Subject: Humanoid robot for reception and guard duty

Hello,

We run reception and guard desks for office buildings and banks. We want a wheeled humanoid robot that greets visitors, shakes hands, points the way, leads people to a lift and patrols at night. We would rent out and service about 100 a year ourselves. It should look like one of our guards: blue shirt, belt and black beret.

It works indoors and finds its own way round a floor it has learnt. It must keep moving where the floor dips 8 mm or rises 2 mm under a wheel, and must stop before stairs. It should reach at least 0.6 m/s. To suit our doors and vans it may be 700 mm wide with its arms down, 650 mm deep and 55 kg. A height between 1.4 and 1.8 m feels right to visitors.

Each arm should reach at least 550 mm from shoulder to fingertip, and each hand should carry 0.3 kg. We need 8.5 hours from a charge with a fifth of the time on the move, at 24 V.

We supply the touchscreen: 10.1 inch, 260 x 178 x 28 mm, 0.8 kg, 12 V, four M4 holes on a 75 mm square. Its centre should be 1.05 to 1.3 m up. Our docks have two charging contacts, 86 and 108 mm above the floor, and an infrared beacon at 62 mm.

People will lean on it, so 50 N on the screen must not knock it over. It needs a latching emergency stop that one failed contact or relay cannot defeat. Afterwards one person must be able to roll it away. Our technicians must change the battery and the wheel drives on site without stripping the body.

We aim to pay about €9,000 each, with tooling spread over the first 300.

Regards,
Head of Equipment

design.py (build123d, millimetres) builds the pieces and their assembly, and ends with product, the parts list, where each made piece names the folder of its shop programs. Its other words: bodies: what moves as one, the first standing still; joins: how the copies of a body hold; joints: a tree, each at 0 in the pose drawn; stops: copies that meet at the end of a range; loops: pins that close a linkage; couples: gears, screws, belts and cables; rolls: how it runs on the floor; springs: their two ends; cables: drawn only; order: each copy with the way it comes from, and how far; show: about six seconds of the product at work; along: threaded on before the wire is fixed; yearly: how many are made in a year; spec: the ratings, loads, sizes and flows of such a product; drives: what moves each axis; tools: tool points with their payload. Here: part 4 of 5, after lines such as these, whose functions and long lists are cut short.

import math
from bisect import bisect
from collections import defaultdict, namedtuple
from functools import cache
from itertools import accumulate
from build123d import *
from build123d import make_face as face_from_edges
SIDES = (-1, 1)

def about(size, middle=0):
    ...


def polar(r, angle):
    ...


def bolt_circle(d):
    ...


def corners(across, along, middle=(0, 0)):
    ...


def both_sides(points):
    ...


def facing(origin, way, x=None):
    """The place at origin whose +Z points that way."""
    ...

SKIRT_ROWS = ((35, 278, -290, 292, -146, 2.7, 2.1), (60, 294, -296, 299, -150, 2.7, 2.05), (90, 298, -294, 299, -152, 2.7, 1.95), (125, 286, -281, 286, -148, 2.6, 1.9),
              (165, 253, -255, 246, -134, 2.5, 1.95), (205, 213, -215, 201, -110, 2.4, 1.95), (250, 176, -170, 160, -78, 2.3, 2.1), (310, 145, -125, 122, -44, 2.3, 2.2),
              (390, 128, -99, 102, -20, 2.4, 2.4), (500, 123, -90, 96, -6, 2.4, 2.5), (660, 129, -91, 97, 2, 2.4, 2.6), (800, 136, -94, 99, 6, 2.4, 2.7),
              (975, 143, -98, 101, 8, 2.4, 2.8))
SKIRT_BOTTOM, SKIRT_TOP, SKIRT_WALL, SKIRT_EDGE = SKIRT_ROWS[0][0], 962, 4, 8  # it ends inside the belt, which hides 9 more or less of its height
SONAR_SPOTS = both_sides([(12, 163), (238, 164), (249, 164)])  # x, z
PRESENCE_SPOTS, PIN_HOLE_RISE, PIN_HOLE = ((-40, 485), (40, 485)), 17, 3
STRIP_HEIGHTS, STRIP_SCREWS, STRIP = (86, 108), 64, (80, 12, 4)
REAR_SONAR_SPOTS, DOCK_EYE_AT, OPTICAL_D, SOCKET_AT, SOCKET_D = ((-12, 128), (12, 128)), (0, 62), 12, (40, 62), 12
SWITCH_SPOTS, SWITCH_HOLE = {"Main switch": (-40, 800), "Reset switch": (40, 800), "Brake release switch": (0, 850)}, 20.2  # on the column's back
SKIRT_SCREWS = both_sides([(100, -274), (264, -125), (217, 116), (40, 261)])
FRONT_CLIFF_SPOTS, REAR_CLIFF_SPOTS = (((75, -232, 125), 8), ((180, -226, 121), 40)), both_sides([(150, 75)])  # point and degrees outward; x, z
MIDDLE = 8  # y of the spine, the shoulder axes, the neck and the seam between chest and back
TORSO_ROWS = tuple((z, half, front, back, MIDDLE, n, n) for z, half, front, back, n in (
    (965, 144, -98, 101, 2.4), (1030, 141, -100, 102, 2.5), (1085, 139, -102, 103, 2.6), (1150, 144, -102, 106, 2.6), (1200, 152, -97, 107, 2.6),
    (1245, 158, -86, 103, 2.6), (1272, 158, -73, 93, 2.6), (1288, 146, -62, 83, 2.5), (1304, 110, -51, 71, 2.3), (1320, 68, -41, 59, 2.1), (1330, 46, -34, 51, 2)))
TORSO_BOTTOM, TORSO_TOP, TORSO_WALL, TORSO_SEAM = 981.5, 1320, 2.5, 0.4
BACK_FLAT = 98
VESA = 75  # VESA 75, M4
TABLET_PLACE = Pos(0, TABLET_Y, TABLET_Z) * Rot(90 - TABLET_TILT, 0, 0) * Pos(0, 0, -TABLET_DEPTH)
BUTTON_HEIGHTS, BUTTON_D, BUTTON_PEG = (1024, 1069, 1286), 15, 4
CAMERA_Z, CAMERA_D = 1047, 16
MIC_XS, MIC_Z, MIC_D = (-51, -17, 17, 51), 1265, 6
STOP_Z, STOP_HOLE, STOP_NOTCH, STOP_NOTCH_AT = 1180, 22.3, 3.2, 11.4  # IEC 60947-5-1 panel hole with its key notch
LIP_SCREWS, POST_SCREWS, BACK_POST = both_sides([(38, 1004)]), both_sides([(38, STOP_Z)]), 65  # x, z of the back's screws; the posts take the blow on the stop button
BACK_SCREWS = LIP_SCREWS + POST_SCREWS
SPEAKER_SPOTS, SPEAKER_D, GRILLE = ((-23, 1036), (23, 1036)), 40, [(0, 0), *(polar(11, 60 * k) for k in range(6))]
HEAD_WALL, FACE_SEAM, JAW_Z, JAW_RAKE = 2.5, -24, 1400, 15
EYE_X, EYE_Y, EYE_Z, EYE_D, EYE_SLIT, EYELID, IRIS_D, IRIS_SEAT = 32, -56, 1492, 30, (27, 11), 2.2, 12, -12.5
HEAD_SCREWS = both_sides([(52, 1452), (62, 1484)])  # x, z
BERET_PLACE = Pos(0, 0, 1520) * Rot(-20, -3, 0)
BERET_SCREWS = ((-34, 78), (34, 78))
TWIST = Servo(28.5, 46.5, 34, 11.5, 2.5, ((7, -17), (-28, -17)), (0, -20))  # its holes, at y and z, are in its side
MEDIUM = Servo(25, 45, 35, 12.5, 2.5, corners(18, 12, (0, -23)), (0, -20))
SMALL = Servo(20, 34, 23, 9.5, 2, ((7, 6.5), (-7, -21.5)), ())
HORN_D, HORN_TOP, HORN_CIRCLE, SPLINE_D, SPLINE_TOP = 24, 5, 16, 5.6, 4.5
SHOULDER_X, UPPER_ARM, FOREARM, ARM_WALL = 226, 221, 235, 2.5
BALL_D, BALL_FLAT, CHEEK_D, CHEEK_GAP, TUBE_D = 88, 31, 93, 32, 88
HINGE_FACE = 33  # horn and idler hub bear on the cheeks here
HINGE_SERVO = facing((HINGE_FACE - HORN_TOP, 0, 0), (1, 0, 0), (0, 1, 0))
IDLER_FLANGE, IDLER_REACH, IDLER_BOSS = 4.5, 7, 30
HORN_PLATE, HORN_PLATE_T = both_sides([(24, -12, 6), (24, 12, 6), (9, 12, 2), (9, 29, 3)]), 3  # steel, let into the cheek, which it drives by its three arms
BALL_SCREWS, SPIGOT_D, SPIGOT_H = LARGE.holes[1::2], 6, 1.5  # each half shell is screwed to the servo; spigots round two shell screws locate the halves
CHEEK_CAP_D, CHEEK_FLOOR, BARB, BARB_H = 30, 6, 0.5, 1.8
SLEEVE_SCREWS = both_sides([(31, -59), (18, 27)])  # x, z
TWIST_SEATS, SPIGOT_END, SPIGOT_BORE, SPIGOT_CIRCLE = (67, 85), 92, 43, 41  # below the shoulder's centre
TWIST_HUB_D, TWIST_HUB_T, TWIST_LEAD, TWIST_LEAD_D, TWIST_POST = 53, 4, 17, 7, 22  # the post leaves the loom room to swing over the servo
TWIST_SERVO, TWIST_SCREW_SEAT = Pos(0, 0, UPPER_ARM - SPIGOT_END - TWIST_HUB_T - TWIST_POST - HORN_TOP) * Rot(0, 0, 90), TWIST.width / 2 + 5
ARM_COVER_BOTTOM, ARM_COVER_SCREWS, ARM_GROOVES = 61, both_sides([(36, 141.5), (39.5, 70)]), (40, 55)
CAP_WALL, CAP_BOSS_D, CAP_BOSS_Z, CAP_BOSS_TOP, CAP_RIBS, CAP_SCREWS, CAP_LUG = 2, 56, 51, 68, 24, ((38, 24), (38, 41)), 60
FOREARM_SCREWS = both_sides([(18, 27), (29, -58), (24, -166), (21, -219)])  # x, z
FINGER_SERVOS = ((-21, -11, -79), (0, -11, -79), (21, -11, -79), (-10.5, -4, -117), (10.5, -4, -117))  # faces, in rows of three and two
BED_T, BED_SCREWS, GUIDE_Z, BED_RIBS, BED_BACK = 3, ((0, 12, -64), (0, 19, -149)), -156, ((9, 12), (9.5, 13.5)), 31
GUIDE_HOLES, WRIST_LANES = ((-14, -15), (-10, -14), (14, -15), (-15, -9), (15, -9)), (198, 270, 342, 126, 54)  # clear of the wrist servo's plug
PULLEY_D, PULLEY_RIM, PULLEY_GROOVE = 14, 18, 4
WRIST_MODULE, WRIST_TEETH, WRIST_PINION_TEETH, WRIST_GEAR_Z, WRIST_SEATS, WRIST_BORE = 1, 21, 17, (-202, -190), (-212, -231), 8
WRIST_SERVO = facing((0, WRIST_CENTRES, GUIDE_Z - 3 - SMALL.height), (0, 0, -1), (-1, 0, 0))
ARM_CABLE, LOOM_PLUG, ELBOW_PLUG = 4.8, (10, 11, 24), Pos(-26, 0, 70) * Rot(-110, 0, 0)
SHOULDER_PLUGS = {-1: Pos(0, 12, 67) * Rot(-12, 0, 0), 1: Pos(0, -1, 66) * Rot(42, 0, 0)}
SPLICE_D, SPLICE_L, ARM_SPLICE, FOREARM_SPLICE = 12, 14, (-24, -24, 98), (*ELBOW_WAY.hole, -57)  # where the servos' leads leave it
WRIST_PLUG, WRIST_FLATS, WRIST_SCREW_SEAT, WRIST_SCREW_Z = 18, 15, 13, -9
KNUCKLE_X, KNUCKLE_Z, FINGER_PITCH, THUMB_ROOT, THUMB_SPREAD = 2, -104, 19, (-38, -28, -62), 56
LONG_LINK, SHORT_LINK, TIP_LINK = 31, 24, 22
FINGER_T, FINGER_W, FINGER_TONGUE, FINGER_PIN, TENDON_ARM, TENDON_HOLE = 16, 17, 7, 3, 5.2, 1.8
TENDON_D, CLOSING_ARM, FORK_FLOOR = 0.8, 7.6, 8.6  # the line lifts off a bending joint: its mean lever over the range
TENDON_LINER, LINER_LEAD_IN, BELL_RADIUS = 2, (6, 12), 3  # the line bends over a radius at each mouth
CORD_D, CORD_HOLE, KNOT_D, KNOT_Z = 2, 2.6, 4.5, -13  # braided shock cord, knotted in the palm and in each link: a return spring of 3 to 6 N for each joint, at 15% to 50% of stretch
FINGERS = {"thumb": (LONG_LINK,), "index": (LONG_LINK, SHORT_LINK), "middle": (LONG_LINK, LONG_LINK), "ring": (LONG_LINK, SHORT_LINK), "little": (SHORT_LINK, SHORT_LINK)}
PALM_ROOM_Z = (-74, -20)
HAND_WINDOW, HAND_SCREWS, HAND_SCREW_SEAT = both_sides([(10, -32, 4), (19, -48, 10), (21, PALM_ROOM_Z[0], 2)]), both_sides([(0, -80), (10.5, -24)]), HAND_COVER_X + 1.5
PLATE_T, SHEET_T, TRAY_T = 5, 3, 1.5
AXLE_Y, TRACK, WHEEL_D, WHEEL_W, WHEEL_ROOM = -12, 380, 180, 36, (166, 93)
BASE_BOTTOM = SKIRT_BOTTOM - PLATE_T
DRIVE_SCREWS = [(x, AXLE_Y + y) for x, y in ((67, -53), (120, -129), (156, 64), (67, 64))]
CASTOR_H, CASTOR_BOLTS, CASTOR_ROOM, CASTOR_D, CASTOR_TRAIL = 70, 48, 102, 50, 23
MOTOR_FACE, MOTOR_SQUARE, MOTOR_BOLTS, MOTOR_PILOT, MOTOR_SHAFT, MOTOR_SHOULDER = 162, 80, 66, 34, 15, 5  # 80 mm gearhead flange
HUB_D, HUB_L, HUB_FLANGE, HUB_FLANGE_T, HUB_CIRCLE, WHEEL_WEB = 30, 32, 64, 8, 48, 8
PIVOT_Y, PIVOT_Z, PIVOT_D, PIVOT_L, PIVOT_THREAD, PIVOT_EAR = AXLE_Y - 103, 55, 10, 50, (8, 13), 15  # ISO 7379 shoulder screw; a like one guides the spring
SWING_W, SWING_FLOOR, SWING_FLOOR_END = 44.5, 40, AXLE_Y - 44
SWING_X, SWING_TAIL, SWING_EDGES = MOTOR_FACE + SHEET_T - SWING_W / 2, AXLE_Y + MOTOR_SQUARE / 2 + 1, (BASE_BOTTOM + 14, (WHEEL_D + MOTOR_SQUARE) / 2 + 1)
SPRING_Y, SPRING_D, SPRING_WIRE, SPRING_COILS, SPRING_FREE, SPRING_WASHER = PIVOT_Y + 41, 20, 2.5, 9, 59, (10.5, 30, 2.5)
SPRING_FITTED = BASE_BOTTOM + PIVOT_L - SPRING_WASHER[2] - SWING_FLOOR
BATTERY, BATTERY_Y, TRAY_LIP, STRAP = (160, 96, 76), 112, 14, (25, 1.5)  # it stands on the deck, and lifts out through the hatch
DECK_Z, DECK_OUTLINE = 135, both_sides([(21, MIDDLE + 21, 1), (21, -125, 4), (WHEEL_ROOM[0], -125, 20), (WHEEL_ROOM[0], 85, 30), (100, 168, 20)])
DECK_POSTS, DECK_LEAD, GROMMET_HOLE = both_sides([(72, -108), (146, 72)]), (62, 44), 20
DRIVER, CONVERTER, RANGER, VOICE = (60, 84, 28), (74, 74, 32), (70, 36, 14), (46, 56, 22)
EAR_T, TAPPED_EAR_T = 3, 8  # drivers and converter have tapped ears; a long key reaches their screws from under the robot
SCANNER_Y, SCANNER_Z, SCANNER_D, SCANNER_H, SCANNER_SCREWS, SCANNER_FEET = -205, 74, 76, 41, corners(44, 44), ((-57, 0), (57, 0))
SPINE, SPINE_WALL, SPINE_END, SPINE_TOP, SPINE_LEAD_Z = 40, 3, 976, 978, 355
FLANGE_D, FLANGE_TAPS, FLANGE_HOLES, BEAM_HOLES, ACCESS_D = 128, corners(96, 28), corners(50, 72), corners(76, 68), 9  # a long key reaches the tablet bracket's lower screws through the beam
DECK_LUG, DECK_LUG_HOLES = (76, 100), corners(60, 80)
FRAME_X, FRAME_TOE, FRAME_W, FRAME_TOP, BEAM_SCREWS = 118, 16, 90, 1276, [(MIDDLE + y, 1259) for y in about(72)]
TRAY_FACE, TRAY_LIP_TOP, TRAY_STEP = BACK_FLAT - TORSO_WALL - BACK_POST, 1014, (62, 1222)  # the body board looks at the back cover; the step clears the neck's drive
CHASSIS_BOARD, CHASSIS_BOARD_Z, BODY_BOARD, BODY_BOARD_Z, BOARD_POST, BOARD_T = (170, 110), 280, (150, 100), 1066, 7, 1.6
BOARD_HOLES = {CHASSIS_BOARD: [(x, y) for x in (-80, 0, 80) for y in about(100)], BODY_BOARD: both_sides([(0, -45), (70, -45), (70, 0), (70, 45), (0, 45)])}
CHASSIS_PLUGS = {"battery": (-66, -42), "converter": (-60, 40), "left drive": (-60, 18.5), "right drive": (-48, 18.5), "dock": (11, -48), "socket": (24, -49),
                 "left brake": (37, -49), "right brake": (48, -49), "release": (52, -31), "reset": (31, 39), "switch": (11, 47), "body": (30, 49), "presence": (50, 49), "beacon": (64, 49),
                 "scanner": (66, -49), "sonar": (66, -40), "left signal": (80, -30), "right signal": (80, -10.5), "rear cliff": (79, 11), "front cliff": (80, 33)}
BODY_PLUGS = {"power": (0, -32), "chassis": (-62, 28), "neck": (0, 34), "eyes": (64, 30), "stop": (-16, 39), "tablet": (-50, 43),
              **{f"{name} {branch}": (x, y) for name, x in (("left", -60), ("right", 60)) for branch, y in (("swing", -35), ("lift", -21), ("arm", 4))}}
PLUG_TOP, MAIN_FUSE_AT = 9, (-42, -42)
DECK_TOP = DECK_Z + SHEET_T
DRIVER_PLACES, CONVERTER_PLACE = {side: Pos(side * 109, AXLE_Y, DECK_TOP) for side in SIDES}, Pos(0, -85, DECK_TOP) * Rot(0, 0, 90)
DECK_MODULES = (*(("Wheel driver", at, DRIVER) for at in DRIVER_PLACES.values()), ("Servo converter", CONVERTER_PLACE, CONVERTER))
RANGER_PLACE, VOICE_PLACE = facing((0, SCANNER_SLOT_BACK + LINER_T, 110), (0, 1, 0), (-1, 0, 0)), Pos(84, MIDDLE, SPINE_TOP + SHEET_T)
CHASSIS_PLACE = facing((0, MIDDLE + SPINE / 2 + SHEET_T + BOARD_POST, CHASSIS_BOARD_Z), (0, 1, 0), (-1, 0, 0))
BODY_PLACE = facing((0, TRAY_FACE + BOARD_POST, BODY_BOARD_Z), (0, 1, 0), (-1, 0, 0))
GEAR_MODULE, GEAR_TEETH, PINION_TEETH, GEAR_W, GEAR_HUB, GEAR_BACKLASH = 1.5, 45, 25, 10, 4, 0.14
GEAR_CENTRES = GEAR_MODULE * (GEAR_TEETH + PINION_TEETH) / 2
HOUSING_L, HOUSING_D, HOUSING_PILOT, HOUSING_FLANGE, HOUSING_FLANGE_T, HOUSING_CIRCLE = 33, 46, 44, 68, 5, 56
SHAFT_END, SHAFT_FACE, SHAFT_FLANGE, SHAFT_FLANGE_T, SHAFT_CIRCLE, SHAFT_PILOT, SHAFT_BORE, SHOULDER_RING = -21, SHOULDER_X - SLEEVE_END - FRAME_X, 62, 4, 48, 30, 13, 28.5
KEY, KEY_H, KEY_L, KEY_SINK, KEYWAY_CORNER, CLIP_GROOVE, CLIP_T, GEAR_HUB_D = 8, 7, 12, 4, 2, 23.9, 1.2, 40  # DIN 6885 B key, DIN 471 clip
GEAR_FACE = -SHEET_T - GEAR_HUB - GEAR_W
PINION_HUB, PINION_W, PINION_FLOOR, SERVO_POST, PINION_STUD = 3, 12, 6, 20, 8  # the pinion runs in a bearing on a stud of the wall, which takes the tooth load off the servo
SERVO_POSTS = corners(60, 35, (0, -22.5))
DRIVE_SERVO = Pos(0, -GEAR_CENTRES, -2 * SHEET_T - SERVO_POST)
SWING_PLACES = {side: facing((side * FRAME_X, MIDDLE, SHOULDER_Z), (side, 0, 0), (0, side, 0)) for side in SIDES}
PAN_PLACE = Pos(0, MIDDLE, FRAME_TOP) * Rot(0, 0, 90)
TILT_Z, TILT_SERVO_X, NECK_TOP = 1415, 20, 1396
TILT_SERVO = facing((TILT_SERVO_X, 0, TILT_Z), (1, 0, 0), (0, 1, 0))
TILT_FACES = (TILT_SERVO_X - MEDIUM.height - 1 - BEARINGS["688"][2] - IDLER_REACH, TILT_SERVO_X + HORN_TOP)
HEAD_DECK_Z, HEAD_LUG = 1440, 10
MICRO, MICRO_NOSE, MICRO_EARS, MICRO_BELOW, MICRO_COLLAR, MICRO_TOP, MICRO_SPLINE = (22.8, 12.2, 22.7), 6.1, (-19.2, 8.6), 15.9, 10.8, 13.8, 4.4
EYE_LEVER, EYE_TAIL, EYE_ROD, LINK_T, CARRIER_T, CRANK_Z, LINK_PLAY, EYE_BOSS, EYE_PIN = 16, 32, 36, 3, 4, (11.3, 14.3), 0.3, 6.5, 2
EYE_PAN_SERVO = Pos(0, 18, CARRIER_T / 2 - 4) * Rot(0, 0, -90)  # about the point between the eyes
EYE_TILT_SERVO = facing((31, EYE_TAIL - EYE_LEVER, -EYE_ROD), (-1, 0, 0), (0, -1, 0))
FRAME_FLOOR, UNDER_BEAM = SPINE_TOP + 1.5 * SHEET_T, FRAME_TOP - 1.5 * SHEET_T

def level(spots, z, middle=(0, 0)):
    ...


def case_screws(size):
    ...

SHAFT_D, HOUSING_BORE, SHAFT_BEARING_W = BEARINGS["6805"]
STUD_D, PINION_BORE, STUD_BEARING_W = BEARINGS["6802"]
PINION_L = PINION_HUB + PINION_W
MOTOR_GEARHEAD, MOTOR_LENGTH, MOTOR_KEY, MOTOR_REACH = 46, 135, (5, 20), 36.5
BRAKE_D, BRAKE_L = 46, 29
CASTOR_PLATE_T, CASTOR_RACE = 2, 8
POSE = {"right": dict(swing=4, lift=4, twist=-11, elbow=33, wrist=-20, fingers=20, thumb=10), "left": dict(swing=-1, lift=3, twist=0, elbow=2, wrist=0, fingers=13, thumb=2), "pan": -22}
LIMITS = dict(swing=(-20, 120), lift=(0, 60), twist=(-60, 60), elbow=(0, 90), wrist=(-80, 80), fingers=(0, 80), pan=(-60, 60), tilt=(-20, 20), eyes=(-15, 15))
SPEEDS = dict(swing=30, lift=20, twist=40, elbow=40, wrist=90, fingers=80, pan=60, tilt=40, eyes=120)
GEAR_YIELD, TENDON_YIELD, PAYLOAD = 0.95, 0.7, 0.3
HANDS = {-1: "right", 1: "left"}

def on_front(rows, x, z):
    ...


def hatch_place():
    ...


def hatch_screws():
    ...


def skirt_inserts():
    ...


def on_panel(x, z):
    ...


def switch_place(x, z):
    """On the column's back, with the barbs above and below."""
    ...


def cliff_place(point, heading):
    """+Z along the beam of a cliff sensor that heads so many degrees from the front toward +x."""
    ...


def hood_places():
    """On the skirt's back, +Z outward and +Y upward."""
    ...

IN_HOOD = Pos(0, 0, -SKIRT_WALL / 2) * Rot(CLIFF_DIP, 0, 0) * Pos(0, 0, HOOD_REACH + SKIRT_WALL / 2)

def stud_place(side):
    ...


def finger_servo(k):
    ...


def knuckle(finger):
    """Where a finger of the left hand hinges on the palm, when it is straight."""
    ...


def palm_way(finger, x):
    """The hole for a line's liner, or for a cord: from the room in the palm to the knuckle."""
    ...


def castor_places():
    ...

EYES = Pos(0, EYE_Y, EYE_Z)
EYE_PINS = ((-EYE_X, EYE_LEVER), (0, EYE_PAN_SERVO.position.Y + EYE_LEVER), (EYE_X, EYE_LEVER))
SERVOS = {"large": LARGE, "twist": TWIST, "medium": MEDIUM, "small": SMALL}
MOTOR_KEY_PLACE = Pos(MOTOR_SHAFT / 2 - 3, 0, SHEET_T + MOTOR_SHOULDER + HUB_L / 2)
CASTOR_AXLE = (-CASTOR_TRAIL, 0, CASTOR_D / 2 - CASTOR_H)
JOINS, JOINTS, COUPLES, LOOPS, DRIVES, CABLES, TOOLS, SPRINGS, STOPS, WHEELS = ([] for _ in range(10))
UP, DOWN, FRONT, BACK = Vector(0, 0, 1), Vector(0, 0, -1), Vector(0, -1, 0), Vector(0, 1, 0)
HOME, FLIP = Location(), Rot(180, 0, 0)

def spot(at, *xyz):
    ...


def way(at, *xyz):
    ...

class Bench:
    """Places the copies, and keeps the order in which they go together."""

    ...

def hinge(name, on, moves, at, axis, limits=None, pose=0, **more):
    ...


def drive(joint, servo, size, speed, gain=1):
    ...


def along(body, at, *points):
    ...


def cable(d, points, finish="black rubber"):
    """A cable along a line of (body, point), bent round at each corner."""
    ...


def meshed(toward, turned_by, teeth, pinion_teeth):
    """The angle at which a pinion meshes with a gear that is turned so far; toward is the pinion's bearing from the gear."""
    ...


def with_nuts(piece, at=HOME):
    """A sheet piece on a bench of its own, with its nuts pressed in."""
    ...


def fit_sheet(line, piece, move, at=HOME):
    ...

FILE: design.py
def fit_standoffs(bench, sheet, at, size):
    for x, y in BOARD_HOLES[size]:
        bench.put("Board standoff", at * Pos(x, y, -BOARD_POST - SHEET_T), way(at) * -14, join=(sheet, "press"))


def fit_board(bench, piece, at, size):
    bench.put(piece, at, way(at) * 40)
    bench.screws("ISO4762", 3, 8, at, level(BOARD_HOLES[size], BOARD_T))


def fit_module(line, piece, at, size):
    line.put(piece, at, way(at) * 45)
    line.screws("ISO4762", 4, 10, at * FLIP, level(case_screws(size), SHEET_T), reach=DECK_Z)


def from_below(line, d, length, spots, z):
    line.screws("ISO7380", d, length, FLIP, [(x, -y, -z) for x, y in spots])


def fit_shoulder_screw(line, at, through):
    """Its shoulder bears on a sheet so thick, and the nut behind it."""
    line.put("Shoulder screw", at, way(at) * (PIVOT_L + 20))
    line.put("Nut M8, thread lock", at * FLIP * Pos(0, 0, through), way(at) * -12)


def swing_to(edge, stop):
    """The angle at which the corner of a swing arm's tail, on the edge of that height, comes to the height of a stop."""
    back, up = SWING_TAIL - PIVOT_Y, edge - PIVOT_Z
    return round(math.degrees(math.asin((stop - PIVOT_Z) / math.hypot(back, up)) - math.atan2(up, back)), 2)

AXLES = {side: facing((side * MOTOR_FACE, AXLE_Y, WHEEL_D / 2), (side, 0, 0), (0, side, 0)) for side in SIDES}


def drive_unit(side):
    """Drive plate, swing arm, spring, motor and wheel."""
    name, at, line = HANDS[side], AXLES[side], Bench("base")
    plate = line.put("Drive plate", HOME if side > 0 else Pos(0, 0, 2 * BASE_BOTTOM - PLATE_T) * Rot(0, 180, 0))
    line.put("Pivot bracket", Pos(side * SWING_X, PIVOT_Y) * Rot(0, 0, 180 * (side < 0)), UP * 60, join=(plate, "weld"))
    wheel, out, bench = f"{name} wheel", way(at), Bench(f"{name} swing arm")
    pivot, guide = facing((side * SWING_X, PIVOT_Y, PIVOT_Z), out), Pos(side * SWING_X, SPRING_Y)
    arm = bench.put(f"{name.capitalize()} swing arm")
    for seat in (pivot * end * Pos(0, 0, SWING_W / 2) for end in (HOME, FLIP)):
        bench.put("Pivot bush", seat, way(seat) * 12, join=(arm, "press"))
    motor = bench.unit([("Wheel motor", at, None), ("Wheel motor shaft", at, wheel)], out * -60)
    bench.screws("ISO7380", 6, 12, at, level(corners(MOTOR_BOLTS, MOTOR_BOLTS), SHEET_T))
    line.take(bench.body, bench, UP * 60)
    fit_shoulder_screw(line, pivot * Pos(0, 0, (SHEET_T - PIVOT_L) / 2), SHEET_T)
    spring = line.put("Wheel spring", guide * Pos(0, 0, SWING_FLOOR), UP * 100, bench.body)
    line.put("Spring seat", guide * Pos(0, 0, SWING_FLOOR + SPRING_FITTED), UP * 60)
    fit_shoulder_screw(line, guide * Pos(0, 0, BASE_BOTTOM), PLATE_T)
    SPRINGS.append({"copy": spring, "from": [bench.body, spot(guide, 0, 0, SWING_FLOOR)], "to": ["base", spot(guide, 0, 0, SWING_FLOOR + SPRING_FITTED)]})
    ends = [swing_to(edge, stop) for edge, stop in zip(SWING_EDGES, (BASE_BOTTOM, DECK_Z))]
    hinge(f"{name} suspension", "base", bench.body, spot(pivot), (1, 0, 0), ends)
    STOPS.extend({"joint": f"{name} suspension", "at": end, "between": [arm, stop]} for end, stop in zip(ends, (plate, "Deck-1")))
    line.put("Wheel key", at * MOTOR_KEY_PLACE, way(at, 20, 0, 0), wheel)
    hub = at * Pos(0, 0, SHEET_T + MOTOR_SHOULDER)
    line.put("Wheel hub", hub, out * 60, wheel)
    line.put("Hub washer", hub * Pos(0, 0, HUB_L), out * 20, wheel)
    line.screws("ISO4762", 5, 12, hub, [(0, 0, HUB_L + 2)], wheel)
    _, tyre = line.unit([("Wheel centre", hub, wheel), ("Tyre", hub, wheel)], out * 120)
    line.screws("ISO4762", 5, 16, hub, level(bolt_circle(HUB_CIRCLE), HUB_FLANGE_T + WHEEL_WEB), wheel)
    hinge(wheel, bench.body, wheel, spot(hub), (1, 0, 0))
    WHEELS.append([wheel, tyre])
    DRIVES.append({"joint": wheel, "by": motor, "rated": 6.5, "peak": 13, "speed": 382, "brake": True})  # held to 0.6 m/s, so that it stops short of stairs
    return line


def fit_from_below(line):
    """Drives and scanner go in, and come out, with the skirt on."""
    for side, name in HANDS.items():
        line.take(f"{name} drive", drive_unit(side), DOWN * WHEEL_D)
        from_below(line, 5, 10, [(side * x, y) for x, y in DRIVE_SCREWS], BASE_BOTTOM - PLATE_T)
    scanner, at = Bench("base"), Pos(0, SCANNER_Y)
    scanner.put("Scanner bracket", at)
    scanner.put("Laser scanner", at * Pos(0, 0, SCANNER_Z), UP * 50)
    scanner.screws("ISO4762", 3, 8, at * FLIP, level(SCANNER_SCREWS, SHEET_T - SCANNER_Z))
    line.take("scanner", scanner, DOWN * 120)
    from_below(line, 5, 10, [(x, SCANNER_Y + y) for x, y in SCANNER_FEET], BASE_BOTTOM - SHEET_T)


def fit_chassis(line):
    base = line.put("Base plate")
    spine = line.put("Spine", Pos(0, MIDDLE), UP * 50, join=(base, "weld"))  # MIG fillets, here and below
    keel = line.put("Keel", facing((-PLATE_T / 2, 0, SKIRT_BOTTOM), (1, 0, 0), BACK), FRONT * 60, join=(base, "weld"))
    JOINS.append([keel, spine, "weld"])
    for piece, z in (("Deck lug", DECK_TOP), ("Spine flange", SPINE_TOP - PLATE_T)):
        line.put(piece, Pos(0, MIDDLE, z), UP * (SPINE_TOP + 20 - z), join=(spine, "weld"))
    bench = Bench("base")
    plate = bench.put("Board plate", CHASSIS_PLACE * Pos(0, 0, -BOARD_POST - SHEET_T), join=(spine, "weld"))
    fit_standoffs(bench, plate, CHASSIS_PLACE, CHASSIS_BOARD)
    line.take("board plate", bench, BACK * 60)
    for at in castor_places().values():
        JOINS.append([fit_sheet(line, "Castor bridge", UP * 60, at), base, "weld"])
    line.put("Grommet", facing((0, MIDDLE + SPINE / 2 - SPINE_WALL, SPINE_LEAD_Z), BACK), BACK * 20)
    for name, bridge in castor_places().items():
        at = bridge * Pos(0, 0, CASTOR_H)
        fork = Pos(spot(at)) * Rot(0, 0, -90)
        *_, wheel = line.unit([("Castor plate", at, None), ("Castor fork", fork, f"{name} castor fork"), ("Castor wheel", fork, f"{name} castor wheel")], DOWN * 90)
        for seat in level(corners(CASTOR_BOLTS, CASTOR_BOLTS), CASTOR_PLATE_T):  # each goes up beside the fork
            x = way(at * FLIP, *seat).X
            line.screws("ISO4762", 6, 10, at * FLIP, [seat], reach=[DOWN * 11, Vector(math.copysign(CASTOR_BOLTS / 2 + 3, x) - x, 0, 0), DOWN * CASTOR_H])
        hinge(f"{name} castor swivel", "base", f"{name} castor fork", spot(at), UP)
        hinge(f"{name} castor wheel", f"{name} castor fork", f"{name} castor wheel", spot(fork, *CASTOR_AXLE), (1, 0, 0))
        WHEELS.append([f"{name} castor wheel", wheel])
    line.unit([("Deck post", Pos(x, y, SKIRT_BOTTOM), None) for x, y in DECK_POSTS], UP * 120)
    from_below(line, 6, 16, DECK_POSTS, BASE_BOTTOM)
    bench, deck = with_nuts("Deck")
    bench.put("Battery tray", Pos(0, BATTERY_Y, DECK_TOP), UP * 30, join=(deck, "weld"))
    line.take("deck", bench, BACK * 380)
    line.screws("ISO7380", 6, 12, HOME, level(DECK_POSTS, DECK_TOP))
    line.screws("ISO7380", 6, 12, HOME, level(DECK_LUG_HOLES, DECK_TOP + PLATE_T, (0, MIDDLE)))
    for x, y in both_sides([DECK_LEAD]):
        line.put("Grommet", Pos(x, y, DECK_Z), UP * 30)
    for piece, at, size in DECK_MODULES:
        fit_module(line, piece, at, size)
    fit_board(line, "Chassis board", CHASSIS_PLACE, CHASSIS_BOARD)


def sonar_places():
    return [*(on_front(SKIRT_ROWS, *s) * Pos(0, 0, 0.15) for s in SONAR_SPOTS), *(on_panel(*s) * Pos(0, 0, -0.3) for s in REAR_SONAR_SPOTS)]


def front_cliff_places(side):
    return [cliff_place((side * x, y, z), side * heading) for (x, y, z), heading in FRONT_CLIFF_SPOTS]


def fit_skirt(line):
    bench = Bench("base")
    skirt = bench.put("Skirt")
    liners = [bench.put(f"{name.capitalize()} slot liner", HOME, FRONT * 150, join=(skirt, "glue")) for name in HANDS.values()]
    ranger = bench.put("Ranging module", RANGER_PLACE, [BACK * 30, DOWN * 120])
    JOINS.extend([ranger, liner, "glue"] for liner in liners)
    for side, liner in zip(SIDES, liners):
        for at in front_cliff_places(side):
            bench.put("Cliff sensor", at, [way(at) * 22, FRONT * 80], join=(liner, "glue"))
    for at in hood_places():
        hood = bench.put("Sensor hood", at, way(at) * 30, join=(skirt, "glue"))
        bench.put("Cliff sensor", at * IN_HOOD, way(at * IN_HOOD) * 30, join=(hood, "glue"))
    for piece, places in (("Ultrasonic transducer", sonar_places()), ("Presence sensor", [on_front(SKIRT_ROWS, *s) * Pos(0, 0, 0.15) for s in PRESENCE_SPOTS]),
                          ("Dock receiver", [on_panel(*DOCK_EYE_AT)])):
        for at in places:
            bench.put(piece, at, way(at) * 40, join=(skirt, "glue"))
    for at in (on_panel(0, z) for z in STRIP_HEIGHTS):
        bench.put("Charging strip", at, BACK * 20)
        bench.screws("ISO4762", 4, 8, at * FLIP, [(x, 0, SKIRT_WALL) for x in about(STRIP_SCREWS)], reach=[FRONT * 150, DOWN * 200])
    bench.put("Charging socket", on_panel(*SOCKET_AT), BACK * 30)
    bench.put("Charging socket nut", on_panel(*SOCKET_AT) * FLIP * Pos(0, 0, SKIRT_WALL), [FRONT * 150, DOWN * 100])
    for piece, at in ((piece, switch_place(*s)) for piece, s in SWITCH_SPOTS.items()):
        bench.put(piece, at, way(at) * 40, join=(skirt, "snap"))
    for at in skirt_inserts():
        bench.put("Insert", at, way(at) * 12, join=(skirt, "press"))  # pressed in hot, so that the wall melts into its knurl
    line.take("skirt", bench, UP * SPINE_TOP)
    from_below(line, 4, 10, SKIRT_SCREWS, BASE_BOTTOM)
    bench = Bench("base")
    belt = bench.put("Belt", join=("Spine flange-1", "rests"))
    bench.put("Belt tape", HOME, DOWN * 30, join=(belt, "glue"))
    line.take("belt", bench, UP * 80)


def close_up(line):
    """Battery and hatch go in last, with the robot standing on its wheels."""
    battery = line.put("Battery", Pos(0, BATTERY_Y, DECK_TOP + TRAY_T), [UP * TRAY_LIP, Vector(0, 25, 18), BACK * 200])
    line.put("Battery strap", Pos(0, BATTERY_Y, DECK_Z), join=(battery, "tie"), in_place="threaded")
    line.put("Hatch", hatch_place(), way(hatch_place()) * 120)
    for at in hatch_screws():
        line.screws("ISO7380", 4, 8, at, [(0, 0, 4)])


def fit_housing(line, at, body):
    """The bearing housing of a turning drive, and its two bearings."""
    line.put("Bearing housing", at, way(at) * 50)
    line.screws("ISO4762", 4, 10, at, level(bolt_circle(HOUSING_CIRCLE), HOUSING_FLANGE_T))
    line.bearing("6805", at * Pos(0, 0, -SHEET_T), body, "base", way(at) * -15)
    line.bearing("6805", at * Pos(0, 0, HOUSING_L - SHAFT_BEARING_W), body, "base", way(at) * 30)


def fit_gears(line, at, angle, name, body, size, axis, limits, pose):
    """Gear, pinion and servo of a turning drive, whose shaft stands turned by angle."""
    shaft, inward, pinion_body = at * Rot(0, 0, angle), way(at) * -1, f"{name} pinion"
    line.put("Bearing spacer", shaft * Pos(0, 0, -SHEET_T - 2), inward * 25, body)
    line.put("Shaft key", shaft * Pos(SHAFT_D / 2 - KEY_SINK, 0, GEAR_FACE), way(shaft, 12, 0, 0), body)
    gear = line.put("Drive gear", shaft * Pos(0, 0, GEAR_FACE), inward * 25, body)
    line.put("Circlip", shaft * Pos(0, 0, GEAR_FACE - CLIP_T - 0.05), inward * 12, body)
    bench, plate = Bench("base"), at * DRIVE_SERVO
    case, horn = plate * Rot(0, 0, 180 * (size == "medium")), plate * Rot(0, 0, meshed(-90, angle, GEAR_TEETH, PINION_TEETH))
    servo = bench.servo(size, case, "base", pinion_body, turn=case.inverse() * horn)
    bench.put("Servo plate", plate, way(at) * 20)
    bench.screws("ISO4762", SERVOS[size].screw, 8, case, level(SERVOS[size].holes, SHEET_T))
    pinion = bench.put("Drive pinion", horn * Pos(0, 0, HORN_TOP), way(at) * 20, pinion_body)
    bench.screws("ISO4762", 3, 10, horn, level(bolt_circle(HORN_CIRCLE), HORN_TOP + PINION_FLOOR), pinion_body)
    seat = plate * Pos(0, 0, HORN_TOP + PINION_L - STUD_BEARING_W)
    bench.bearing("6802", seat, "base", pinion_body, way(at) * 15)
    bench.put("Pinion stud", seat, way(at) * 15)
    bench.unit([("Servo post", plate * Pos(x, y, SHEET_T), None) for x, y in SERVO_POSTS], way(at) * 30)
    bench.screws("ISO4762", 4, 8, plate * FLIP, [(x, -y, 0) for x, y in SERVO_POSTS])
    line.take(f"{name} drive", bench, inward * 25 if size == "large" else [inward * (PINION_W - 0.7), BACK * 120])
    line.screws("ISO4762", 4, 8, at, level(SERVO_POSTS, 0, (0, -GEAR_CENTRES)))
    line.screws("ISO4762", 6, 10, at, [(0, -GEAR_CENTRES, 0)])
    ratio = GEAR_TEETH / PINION_TEETH
    hinge(name, "base", body, spot(at), axis, limits, pose)
    hinge(pinion_body, "base", pinion_body, spot(plate), axis)
    COUPLES.append({"follows": pinion_body, "drive": name, "ratio": -ratio, "between": [pinion, gear]})
    drive(name, servo, size, SPEEDS[name.split()[-1]], ratio * GEAR_YIELD)


def fit_ball(bench, at, fork, ball_body, fork_body, opening):
    """Servo, idler hub and bearing of a ball joint, laid in the first half shell; opening leads out of it."""
    servo = bench.servo("large", at * HINGE_SERVO, ball_body, fork_body, opening * 60, (at * HINGE_SERVO).inverse() * fork * HINGE_SERVO)
    idler, hub = Bench(fork_body), fork * facing((-HINGE_FACE, 0, 0), (1, 0, 0), (0, 1, 0))
    idler.put("Idler hub", hub)
    idler.bearing("688", hub * Pos(0, 0, IDLER_REACH), fork_body, ball_body, way(hub) * 15)
    bench.take(f"{ball_body} idler", idler, opening * 60)
    return servo


def fit_horn_plate(bench, fork, piece):
    cheek = fork * facing((HINGE_FACE, 0, 0), (1, 0, 0), (0, 1, 0))
    bench.put("Horn plate", cheek, [way(cheek) * -25, way(fork) * -80], join=(piece, "glue"))  # bedded in epoxy
    bench.screws("ISO7380", 4, 6, cheek, [(0, 0, CHEEK_FLOOR)])


def close_fork(bench, fork, piece, body):
    for side, length, seat in ((-1, 10, CHEEK_FLOOR), (1, 6, HORN_PLATE_T)):
        cheek = fork * facing((0, 0, 0), (side, 0, 0), (0, 1, 0))
        bench.screws("ISO4762", 3, length, cheek, level(bolt_circle(HORN_CIRCLE), HINGE_FACE + seat), body)
        bench.put("Cheek cap", cheek, way(cheek) * 20, body, (piece, "snap"))


def close_shell(bench, at, spots, side):
    bench.screws("TAPPING", 2.9, 13, at * facing((0, side * 4, 0), (0, side, 0), (1, 0, 0)), [(x, -side * z, 0) for x, z in spots])


def close_ball(bench, at, spots, side):
    close_shell(bench, at, spots, side)
    bench.screws("ISO10642", 3, 8, at * HINGE_SERVO, level(BALL_SCREWS, BALL_FLAT + HORN_TOP - HINGE_FACE))


def fit_hand(side, forearm, hand, pulleys):
    """Wrist shaft, bearings, palm and fingers of one hand. A line closes each finger, and an elastic cord along its back opens it and keeps the line taut."""
    name = HANDS[side]
    pose, bench, shaft = POSE[name], Bench(f"{name} hand"), hand * Pos(0, 0, FOREARM)
    gear = bench.put("Wrist shaft", shaft)
    for z in WRIST_SEATS:
        inner, _ = bench.bearing("6803", shaft * Pos(0, 0, z), bench.body, f"{name} forearm", way(hand) * -60)
        JOINS.append([inner, gear, "glue"])  # retaining compound
    palm = bench.put(f"{name.capitalize()} palm", hand, way(hand) * -40)
    for y in SIDES:
        bench.screws("TAPPING", 2.9, 9.5, hand * facing((0, y * WRIST_SCREW_SEAT, WRIST_SCREW_Z), (0, y, 0)), [(0, 0, 0)])
    handed = lambda p: (side * p.X, p.Y, p.Z)
    across = Rot(-90, 0, 0)
    for k, (finger, lengths) in enumerate(FINGERS.items()):
        curl, root = pose["thumb" if finger == "thumb" else "fingers"], knuckle(finger)
        at = hand * facing(handed(spot(root)), handed(way(root)), handed(way(root, 1, 0, 0)))
        joint, parent, parent_copy, links = f"{name} {finger}", bench.body, palm, []
        for n, length in enumerate((*lengths, TIP_LINK), 1):
            at, body = at * Rot(0, curl, 0), f"{joint} {n}"
            piece = {LONG_LINK: "Long finger link", SHORT_LINK: "Short finger link", TIP_LINK: "Fingertip"}[length]
            copy = bench.put(piece, at, way(at) * -25, body)
            hinge(joint if n == 1 else body, parent, body, spot(at), way(at, 0, 1, 0), LIMITS["fingers"], curl)
            if n > 1:  # like levers and like lengths of cord share the line's travel evenly among the joints, until the finger meets what it grips
                COUPLES.append({"follows": body, "drive": joint, "ratio": 1, "cable": True})
            links.append((body, at, length, copy, parent, parent_copy))
            parent, parent_copy, at = body, copy, at * Pos(0, 0, -length)
        chain, group = bench.steps[-len(links):], Bench(None)
        del bench.steps[-len(links):]
        for step, (body, at, _, copy, parent, parent_copy) in zip(chain, links):
            group.steps.append(step)
            if parent != bench.body:
                group.put("Finger pin", at * across * Pos(0, 0, -8), way(at, 0, 30, 0), parent, (parent_copy, "press"))
        bench.take(joint, group, way(links[0][1]) * -30)
        if finger == "thumb":
            bench.put("Finger pin", links[0][1] * across * Pos(0, 0, -8), way(hand, 0, -30, 0), None, (palm, "press"))
        _, pulley_body, servo, seat = pulleys[k]
        (x, y), gain = GUIDE_HOLES[k], len(links) / (PULLEY_D / 2)
        winds = math.copysign(1, x - FINGER_SERVOS[k][0])
        hinge(pulley_body, f"{name} forearm", pulley_body, spot(seat), way(seat))
        COUPLES.append({"follows": pulley_body, "drive": joint, "ratio": round(winds * gain * CLOSING_ARM, 2), "cable": True})  # the mean over the range
        drive(joint, servo, "small", SPEEDS["fingers"], gain * TENDON_ARM * TENDON_YIELD)
        strand, (mouth, end) = polar(2.4, WRIST_LANES[k]), palm_way(finger, -TENDON_ARM)
        liner = along(f"{name} forearm", forearm, (x, y, GUIDE_Z + 3), (x, y, GUIDE_Z - 6), (math.copysign(10, x), -10, WRIST_SERVO.position.Z - 1))
        liner += along(bench.body, hand, (*strand, FOREARM + WRIST_GEAR_Z[1] - 1), (*strand, PALM_ROOM_Z[1] - 4), handed(mouth), handed(end))
        line = along(pulley_body, seat, (winds * PULLEY_D / 2, 0, PULLEY_GROOVE)) + liner
        cord = along(bench.body, hand, *map(handed, palm_way(finger, TENDON_ARM)))
        for body, at, length, _, parent, _ in links:
            straight = at * Rot(0, -curl, 0)
            line += along(parent, straight, (-TENDON_ARM, 0, 6)) + along(body, at, (-TENDON_ARM, 0, -FORK_FLOOR), (-TENDON_ARM, 0, 9 - length))
            cord += along(parent, straight, (TENDON_ARM, 0, 0.3)) + along(body, at, (TENDON_ARM, 0, -0.3), (TENDON_ARM, 0, 9 - length))
        cable(TENDON_D, line, "white plastic")
        cable(TENDON_LINER, liner, "white plastic")
        cable(CORD_D, cord, "blue rubber")
    bench.put("Knuckle pin", hand * Pos(side * KNUCKLE_X, -2 * FINGER_PITCH + 1, KNUCKLE_Z) * across, way(hand, 0, 90, 0), None, (palm, "press"))
    back = hand * Rot(0, 0, 180 * (side < 0))
    bench.put("Hand cover", back, way(back, 20, 0, 0))
    bench.screws("TAPPING", 2.2, 9.5, back * facing((HAND_SCREW_SEAT, 0, 0), (1, 0, 0), (0, 1, 0)), level(HAND_SCREWS, 0))
    TOOLS.append({"on": palm, "at": spot(hand, -side * 12, 0, -80), "payload_kg": PAYLOAD})
    return bench, gear


def fit_forearm(side, upper, forearm):
    name = HANDS[side]
    pose, bench, opening = POSE[name], Bench(f"{name} forearm"), way(forearm, 0, -1, 0)
    bench.put("Forearm back", forearm)
    bench.put("Loom splice", forearm * Pos(FOREARM_SPLICE) * Pos(0, 0, SPLICE_L / 2 - 2), [way(forearm) * -9, opening * 60])
    drive(f"{name} elbow", fit_ball(bench, forearm, upper, bench.body, f"{name} upper arm", opening), "large", SPEEDS["elbow"])
    bed, pinion_body, pulleys = Bench(bench.body), f"{name} wrist pinion", []

    def small_servo(at, body, piece, turn=HOME):
        servo = bed.servo("small", at, None, body, way(at) * 30)
        bed.screws("ISO4762", 2, 8, at * FLIP, [(x, -y, SMALL.height + BED_T) for x, y in SMALL.holes])
        wheel = bed.put(piece, at * turn, way(at) * 15, body, (servo[1], "press"))
        bed.screws("ISO4762", 2, 6, at, [(0, 0, SPLINE_TOP + 2)], body)
        return wheel, body, servo, at

    bed.put("Servo bed", forearm)
    pinion, _, servo, seat = small_servo(forearm * WRIST_SERVO, pinion_body, "Wrist pinion", Rot(0, 0, 180 - meshed(90, pose["wrist"], WRIST_TEETH, WRIST_PINION_TEETH)))
    for k, finger in enumerate(FINGERS):
        pulleys.append(small_servo(forearm * finger_servo(k), f"{name} {finger} pulley", "Tendon pulley"))
    bench.take(f"{name} servo bed", bed, opening * 70)
    for x, y, z in BED_SCREWS:
        bench.screws("TAPPING", 2.9, 9.5, forearm * facing((x, y, z), FRONT), [(0, 0, 0)])
    hand_place = forearm * Pos(0, 0, -FOREARM) * Rot(0, 0, pose["wrist"])
    hinge(f"{name} wrist", bench.body, f"{name} hand", spot(hand_place), way(forearm), LIMITS["wrist"], pose["wrist"])
    hand, gear = fit_hand(side, forearm, hand_place, pulleys)
    bench.take(f"{name} hand", hand, opening * 100)
    bench.put("Forearm front", forearm, opening * 70)
    close_ball(bench, forearm, FOREARM_SCREWS, 1)
    ratio = WRIST_TEETH / WRIST_PINION_TEETH
    hinge(pinion_body, bench.body, pinion_body, spot(seat), way(forearm))
    COUPLES.append({"follows": pinion_body, "drive": f"{name} wrist", "ratio": -ratio, "between": [pinion, gear]})
    drive(f"{name} wrist", servo, "small", SPEEDS["wrist"], ratio * GEAR_YIELD)
    return bench


def fit_arm(line, side):
    name, at = HANDS[side], SWING_PLACES[side]
    pose = POSE[name]
    shoulder, fork_body, upper_body, forearm_body = (f"{name} {link}" for link in ("shoulder", "shoulder fork", "upper arm", "forearm"))
    shaft = at * Rot(0, 0, -side * pose["swing"])
    sleeve = shaft * Pos(0, 0, SHOULDER_X - FRAME_X)
    fork = sleeve * Rot(90 - pose["lift"], 0, 0)
    upper = fork * facing((0, 0, UPPER_ARM), DOWN, (0, side, 0)) * Rot(0, 0, pose["twist"])
    forearm = upper * Rot(-pose["elbow"], 0, 0)
    fit_housing(line, at, shoulder)

    ball_bench = Bench(shoulder)
    ball_bench.put("Upper shoulder sleeve", sleeve)
    drive(f"{name} lift", fit_ball(ball_bench, sleeve, fork, shoulder, fork_body, way(sleeve, 0, -1, 0)), "large", SPEEDS["lift"])
    ball_bench.put("Lower shoulder sleeve", sleeve, way(sleeve, 0, -70, 0))
    close_ball(ball_bench, sleeve, SLEEVE_SCREWS, -1)
    ball_bench.put("Hollow shaft", shaft, way(at) * -30)
    ball_bench.screws("TAPPING", 4.2, 16, shaft * FLIP, level(bolt_circle(SHAFT_CIRCLE), SHAFT_FLANGE_T - SHAFT_FACE))
    line.take(f"{name} shoulder", ball_bench, way(at) * 120)
    fit_gears(line, at, -side * pose["swing"], f"{name} swing", shoulder, "large", (-1, 0, 0), LIMITS["swing"], pose["swing"])

    twist = Bench(fork_body)
    fork_copy = twist.put("Shoulder fork", fork)
    fit_horn_plate(twist, fork, fork_copy)
    twist.bearing("6810", fork * Pos(0, 0, TWIST_SEATS[0]), fork_body, upper_body, way(fork) * 40)
    twist.put("Twist spacer", fork, way(fork) * 30)
    twist.bearing("6810", fork * Pos(0, 0, TWIST_SEATS[1]), fork_body, upper_body, way(fork) * 20)
    twist.put("Twist hub", fork * Pos(0, 0, SPIGOT_END), way(fork) * 20)
    twist.put("Small grommet", fork * Pos(0, -side * TWIST_LEAD, SPIGOT_END), way(fork) * 12)
    twist.screws("TAPPING", 2.9, 13, fork, level(bolt_circle(SPIGOT_CIRCLE), SPIGOT_END + TWIST_HUB_T))
    twist.put("Twist post", fork * Pos(0, 0, SPIGOT_END + TWIST_HUB_T), way(fork) * 30)
    servo = twist.servo("twist", upper * TWIST_SERVO, upper_body, fork_body, way(fork) * 30, Rot(0, 0, -pose["twist"]))
    twist.screws("ISO4762", 3, 30, fork * FLIP, level(bolt_circle(HORN_CIRCLE), -SPIGOT_END))
    arm = Bench(upper_body)
    upper_copy = arm.put("Upper arm", upper)
    fit_horn_plate(arm, upper, upper_copy)
    arm.take(f"{name} forearm", fit_forearm(side, upper, forearm), way(upper) * -110)
    close_fork(arm, upper, upper_copy, upper_body)
    arm.put("Loom splice", upper * Pos(ARM_SPLICE), way(upper, 0, 60, 0))
    arm.put("Loom plug", upper * ELBOW_PLUG, [way(upper) * 6, way(upper, 0, 60, 0)])
    arm.take(f"{name} twist", twist, way(upper, 0, 120, 0))
    arm.put("Upper arm cover", upper, way(upper, 0, 60, 0))
    close_shell(arm, upper, ARM_COVER_SCREWS, 1)
    arm.screws("ISO4762", 2.5, 10, upper * TWIST_SERVO * facing((TWIST_SCREW_SEAT, 0, 0), (1, 0, 0), (0, 1, 0)), level(TWIST.holes, 0), reach=40)
    drive(f"{name} twist", servo, "twist", SPEEDS["twist"])

    hinge(f"{name} lift", shoulder, fork_body, spot(fork), way(fork, -1, 0, 0), LIMITS["lift"], pose["lift"])
    hinge(f"{name} twist", fork_body, upper_body, spot(fork, 0, 0, TWIST_SEATS[0]), way(upper), LIMITS["twist"], pose["twist"])
    hinge(f"{name} elbow", upper_body, forearm_body, spot(upper), way(upper, -1, 0, 0), LIMITS["elbow"], pose["elbow"])
    arm.put("Loom plug", fork * SHOULDER_PLUGS[side], way(fork) * -80, fork_body)
    line.take(f"{name} arm", arm, way(fork) * 110)
    close_fork(line, fork, fork_copy, fork_body)
    line.put("Shoulder cap", fork, way(fork, 0, 70, 0), fork_body)
    line.screws("TAPPING", 2.2, 9.5, fork * facing((CAP_LUG / 2 + 3, 0, 0), (1, 0, 0), (0, 1, 0)), level(CAP_SCREWS, 0), fork_body)
    return sleeve, fork, upper, forearm


HEAD = Pos(0, MIDDLE) * Rot(0, 0, POSE["pan"])


def fit_neck(line):
    fit_housing(line, PAN_PLACE, "neck")
    bench, shaft = Bench("neck"), PAN_PLACE * Rot(0, 0, POSE["pan"])
    post = bench.put("Neck post", HEAD)
    bench.put("Hollow shaft", shaft, DOWN * 30)
    bench.screws("TAPPING", 4.2, 16, shaft * FLIP, level(bolt_circle(SHAFT_CIRCLE), SHAFT_FLANGE_T - SHAFT_FACE))
    servo = bench.servo("medium", HEAD * TILT_SERVO, "neck", "head", UP * 70)
    bench.screws("ISO4762", 2.5, 8, HEAD * TILT_SERVO, level(MEDIUM.holes, 3))
    hub = HEAD * facing((TILT_FACES[0], 0, TILT_Z), (1, 0, 0), (0, 1, 0))
    _, outer = bench.bearing("688", hub * Pos(0, 0, IDLER_REACH), "head", "neck", way(hub) * -20)
    JOINS.append([outer, post, "glue"])  # retaining compound
    bench.put("Idler hub", hub, way(hub) * -25, "head")
    line.take("neck", bench, UP * 100)
    fit_gears(line, PAN_PLACE, POSE["pan"], "neck pan", "neck", "medium", UP, LIMITS["pan"], POSE["pan"])
    hinge("neck tilt", "neck", "head", spot(HEAD, 0, 0, TILT_Z), way(HEAD, 1, 0, 0), LIMITS["tilt"])
    drive("neck tilt", servo, "medium", SPEEDS["tilt"])


def fit_eye_servo(bench, at, on, crank):
    servo = bench.servo("micro", at, on, crank, way(at) * 22)
    bench.screws("TAPPING", 2.2, 9.5, at, [(x, 0, 2.5) for x in MICRO_EARS], on)
    bench.put("Eye crank", at, way(at) * 10, crank, (servo[1], "press"))
    bench.screws("ISO4762", 2, 6, at, [(0, 0, MICRO_TOP + 2)], crank)
    hinge(crank, on, crank, spot(at), way(at))
    return servo

def fit_head(line):
    eyes, bench, carrier = HEAD * EYES, Bench("head"), Bench("eye carrier")
    across, pin_head = way(eyes, 1, 0, 0), CRANK_Z[1] + LINK_T + 2 * LINK_PLAY
    frame = bench.put("Head frame", HEAD)
    tilt_seat, pan_seat = eyes * EYE_TILT_SERVO, eyes * EYE_PAN_SERVO
    drive("eye tilt", fit_eye_servo(bench, tilt_seat, "head", "eye tilt crank"), "micro", SPEEDS["eyes"], EYE_TAIL / EYE_LEVER * GEAR_YIELD)
    rod_place = tilt_seat * Pos(-EYE_LEVER, 0, CRANK_Z[1] + LINK_PLAY) * Rot(0, 0, 90)
    bench.put("Eye rod", rod_place, across * -10, "eye rod")
    bench.screws("TAPPING", 2.2, 9.5, tilt_seat, [(-EYE_LEVER, 0, pin_head)], "eye tilt crank")
    carrier.put("Eye carrier", eyes)
    drive("eye pan", fit_eye_servo(carrier, pan_seat, "eye carrier", "eye pan crank"), "micro", SPEEDS["eyes"], GEAR_YIELD)
    bench.take("eyes", carrier, UP * 60)
    bench.put("Finger pin", eyes * Rot(0, 90, 0) * Pos(0, 0, -8), [across * 17, way(eyes, 0, -60, 0)], None, (frame, "press"))
    bench.screws("TAPPING", 2.2, 9.5, rod_place * FLIP, [(EYE_ROD, 0, LINK_PLAY)], "eye carrier")
    for side, name in HANDS.items():
        at = eyes * Pos(side * EYE_X, 0, 0)
        eyeball = bench.put("Eyeball", at, way(eyes, 0, -30, 0), f"{name} eye")
        bench.put("Eye pin", at * Pos(0, 0, -8), UP * 30, f"{name} eye", (eyeball, "glue"))
        bench.put("Iris", at, way(eyes, 0, -10, 0), f"{name} eye", (eyeball, "glue"))
        hinge("eye pan" if side < 0 else "left eye", "eye carrier", f"{name} eye", spot(at), UP, LIMITS["eyes"] if side < 0 else None)
    level_z = EYE_PAN_SERVO.position.Z
    bench.put("Eye link", eyes * Pos(0, 0, level_z + CRANK_Z[1] + LINK_PLAY), UP * 20, "eye link")
    for pin, body in zip(EYE_PINS, ("right eye", "eye pan crank", "left eye")):
        bench.screws("TAPPING", 2.2, 9.5, eyes, [(*pin, level_z + pin_head)], body)
        if body == "right eye":
            hinge("eye link", body, "eye link", spot(eyes, *pin, level_z + pin_head - 2), UP)
        else:
            LOOPS.append({"between": ["eye link", body], "at": spot(eyes, *pin, level_z + pin_head - 2), "axis": UP})
    hinge("eye tilt", "head", "eye carrier", spot(eyes), across, LIMITS["eyes"])
    hinge("eye rod", "eye carrier", "eye rod", spot(rod_place, EYE_ROD, 0, 1.5), across)
    LOOPS.append({"between": ["eye rod", "eye tilt crank"], "at": spot(rod_place, 0, 0, 1.5), "axis": across})

    line.put("Neck sleeve", HEAD, UP * 140, "neck", ("Neck post-1", "press"))
    line.take("head frame", bench, UP * 60)
    for face, side in zip(TILT_FACES, SIDES):
        line.screws("ISO4762", 3, 8, HEAD * facing((face, 0, TILT_Z), (side, 0, 0), (0, 1, 0)), level(bolt_circle(HORN_CIRCLE), 4), "head")
    line.put("Face", HEAD, way(HEAD, 0, -90, 0), "head")
    line.put("Skull", HEAD, way(HEAD, 0, 130, 0), "head")
    line.screws("TAPPING", 2.9, 22, HEAD * facing((0, FACE_SEAM + HEAD_LUG + 3, 0), BACK, (1, 0, 0)), [(x, -z, 0) for x, z in HEAD_SCREWS], "head")
    line.put("Beret", HEAD * BERET_PLACE, way(HEAD * BERET_PLACE) * 60, "head")
    line.screws("TAPPING", 2.9, 13, HEAD * BERET_PLACE, level(BERET_SCREWS, 3), "head")


def fit_bracket_screws(line, rear):
    line.screws("ISO4762", 4, 8, HOME, level(BEAM_HOLES[rear::2], FRAME_TOP, (0, MIDDLE)))
    line.screws("ISO4762", 4, 8, HOME, level(FLANGE_HOLES[rear::2], FRAME_FLOOR + SHEET_T / 2, (0, MIDDLE)), reach=[UP * 50, BACK * 100] if rear else FRAME_TOP - SPINE_TOP + 12)


def fit_torso_frame(line):
    for at in (HOME, Pos(0, 2 * MIDDLE) * Rot(0, 0, 180)):
        fit_sheet(line, "Torso side", UP * 60, at)
    line.screws("ISO4762", 5, 8, HOME, level(FLANGE_TAPS, SPINE_TOP + SHEET_T, (0, MIDDLE)))
    line.put("Voice module", VOICE_PLACE, UP * 60)
    line.screws("ISO4762", 4, 8, VOICE_PLACE, level(case_screws(VOICE), EAR_T))
    fit_sheet(line, "Shoulder beam", UP * 60)
    for side in SIDES:
        line.screws("ISO4762", 4, 8, facing((side * FRAME_X, 0, 0), (side, 0, 0), (0, 1, 0)), [(y, side * z, 0) for y, z in BEAM_SCREWS])
    fit_sheet(line, "Tablet bracket", FRONT * 100)
    fit_bracket_screws(line, rear=False)


def fit_board_tray(line):
    bench, tray = with_nuts("Board tray")
    fit_standoffs(bench, tray, BODY_PLACE, BODY_BOARD)
    bench.unit([("Back post", facing((x, TRAY_FACE, z), BACK), None) for x, z in POST_SCREWS], BACK * 20)
    bench.screws("ISO4762", 4, 10, facing((0, TRAY_FACE - SHEET_T, 0), FRONT, (1, 0, 0)), level(POST_SCREWS, 0))
    line.take("board tray", bench, BACK * 100)
    fit_bracket_screws(line, rear=True)
    fit_board(line, "Body board", BODY_PLACE, BODY_BOARD)


STOP_PLACE = facing((0, BACK_FLAT, STOP_Z), BACK, (1, 0, 0))


def fit_shirt(line):
    front = Bench("base")
    chest = front.put("Chest")
    for piece, x, z, rise in (*(("Button", 0, z, 0.1) for z in BUTTON_HEIGHTS), *(("Microphone", x, MIC_Z, 0.2) for x in MIC_XS), ("Chest camera", 0, CAMERA_Z, 0.1)):
        at = on_front(TORSO_ROWS, x, z)
        front.put(piece, at * Pos(0, 0, rise), way(at) * 30, join=(chest, "glue"))
    for side, name in HANDS.items():
        lapel = front.put(f"{name.capitalize()} lapel", HOME, Vector(0, -20, 40), join=(chest, "glue"))
        front.put("Collar stud", stud_place(side), way(stud_place(side)) * 20, join=(lapel, "glue"))
        front.put(f"{name.capitalize()} epaulette", HOME, Vector(side * 15, 0, 40), join=(chest, "glue"))
    line.take("chest", front, FRONT * 160)
    line.unit([(piece, TABLET_PLACE, None) for piece in ("Tablet housing", "Tablet glass", "Tablet display")], way(TABLET_PLACE) * 40)
    line.screws("ISO4762", 4, 12, TABLET_PLACE * FLIP, level(corners(VESA, VESA), TORSO_WALL + SHEET_T), reach=200)
    bench = Bench("base")
    back = bench.put("Back")
    bench.put("Collar band", HOME, Vector(0, 20, 40), join=(back, "glue"))
    for x, z in SPEAKER_SPOTS:
        bench.put("Speaker", facing((x, BACK_FLAT - TORSO_WALL, z), FRONT), FRONT * 20, join=(back, "glue"))
    bench.unit([("Stop button head", STOP_PLACE, "stop button"), ("Stop button body", STOP_PLACE, None)], BACK * 40)
    bench.put("Stop button nut", STOP_PLACE * Pos(0, 0, -TORSO_WALL - 6), FRONT * 30)
    bench.put("Stop button contacts", STOP_PLACE, FRONT * 30)
    JOINTS.append({"name": "stop button", "type": "slide", "on": "base", "moves": "stop button", "at": spot(STOP_PLACE, 0, 0, 8), "axis": FRONT, "range": [0, 5]})
    line.take("back", bench, BACK * 160)
    line.screws("ISO7380", 4, 8, facing((0, BACK_FLAT, 0), BACK, (1, 0, 0)), [(x, -z, 0) for x, z in BACK_SCREWS])
    line.put("Buckle", HOME, FRONT * 40, join=("Belt-1", "glue"))


LINE = Bench("base")
fit_chassis(LINE)
fit_skirt(LINE)
fit_from_below(LINE)
fit_torso_frame(LINE)
ARMS = {side: fit_arm(LINE, side) for side in SIDES}
fit_neck(LINE)
fit_board_tray(LINE)
fit_shirt(LINE)
fit_head(LINE)
close_up(LINE)


def still(*points):
    return [("base", Vector(p)) for p in points]


def ribbon(colours, points):
    """Single cores, side by side."""
    for k, colour in enumerate(colours):
        cable(1.1, [(body, p + Vector(0.7, 0.7, 0.7) * (k - (len(colours) - 1) / 2)) for body, p in points], f"{colour} rubber")


def from_chassis(plug, y, x=None):
    """Out of a socket of the chassis board as far back as y, and then across to x."""
    top = spot(CHASSIS_PLACE, *CHASSIS_PLUGS[plug], BOARD_T + PLUG_TOP)
    return still(top, (top.X, y, top.Z), *([(x, y, top.Z)] if x else []))


def under_board(plug):
    """Out of a socket at the board's foot, and down in front of the battery."""
    return from_chassis(plug, 59) + still((-CHASSIS_PLUGS[plug][0], 56, 204))


def into_module(at, size, end, x, out):
    """The last two points of a lead into the socket at one end of a module."""
    return along("base", at, *[(x, end * (size[1] / 2 - 4 + y), min(14, size[2] - 2)) for y in (out, 0)])


def from_body(plug, out=26):
    return along("base", BODY_PLACE, *[(*BODY_PLUGS[plug], BOARD_T + PLUG_TOP + z) for z in (0, out)])


def round_body(plug, side, out=26):
    """Out of a socket of the body board, and forward past that edge of it."""
    start = from_body(plug, out)
    _, y, z = start[-1][1]
    return start + still(*[(side * (BODY_BOARD[0] / 2 + out / 2 + 6), ahead, z) for ahead in (y, MIDDLE)])


def into(body, at, servo, side, socket, out):
    """The last two points of a lead into a side socket of a servo."""
    return along(body, at, *[(side * (servo.width / 2 - 4 + x), servo.sockets[socket], -servo.height / 2) for x in (out, 0)])


def up_the_spine(x, y):
    return still((x, y, SPINE_LEAD_Z), (x, MIDDLE - 10, SPINE_LEAD_Z))


def wire_chassis():
    hole_x, hole_y = DECK_LEAD
    cable(6, from_chassis("battery", 85) + still((-CHASSIS_PLUGS["battery"][0], 85, DECK_TOP + TRAY_T + BATTERY[2])), "red rubber")
    cable(5, from_chassis("converter", 65, 96) + still((96, -30, 300), (72, -85, 200)) + into_module(CONVERTER_PLACE, CONVERTER, -1, 0, 39))
    cable(7, into_module(CONVERTER_PLACE, CONVERTER, 1, 0, 32)[::-1] + still((-65, -85, 200), (-52, -20, SPINE_LEAD_Z), (-52, 62, SPINE_LEAD_Z)) + up_the_spine(-3, 62)
          + still((-3, MIDDLE - 10, BODY_BOARD_Z + BODY_PLUGS["power"][1])) + round_body("power", -1)[::-1], "red rubber")
    cable(5, from_chassis("body", 74) + up_the_spine(3.8, 74) + still((3.8, MIDDLE - 10, BODY_BOARD_Z)) + round_body("chassis", 1)[::-1])
    for side, at in DRIVER_PLACES.items():
        name = HANDS[side]
        cable(4, from_chassis(f"{name} drive", 66 - 2.5 * side, 101 - 2.5 * side) + still((101 - 2.5 * side, -34, 262), (side * 112, -96, 196)) + into_module(at, DRIVER, -1, -side * 10, 38))
        cable(3, from_chassis(f"{name} signal", 60, -102) + still((-102, -34, 236 - 4 * side), (side * 132, -88, 186)) + into_module(at, DRIVER, -1, side * 10, 30))
        cap = [along(f"{name} swing arm", HOME, (side * (MOTOR_FACE - MOTOR_LENGTH + x), AXLE_Y + BRAKE_D / 2, WHEEL_D / 2)) for x in (20, 8)]
        cable(5, into_module(at, DRIVER, 1, -side * 10, 24)[::-1] + still(*[(side * hole_x, hole_y - 2, z) for z in (DECK_TOP + 14, WHEEL_D / 2)]) + cap[0])
        cable(2.5, under_board(f"{name} brake") + still(*[(side * hole_x, hole_y + 4, z) for z in (180, WHEEL_D / 2)]) + cap[1])
    rim = polar(SCANNER_D / 2, 130)
    cable(3, under_board("scanner") + still((-48, -138, 190), (-48, -138, SCANNER_Z + 5), (rim[0], SCANNER_Y + rim[1], SCANNER_Z + 5)))
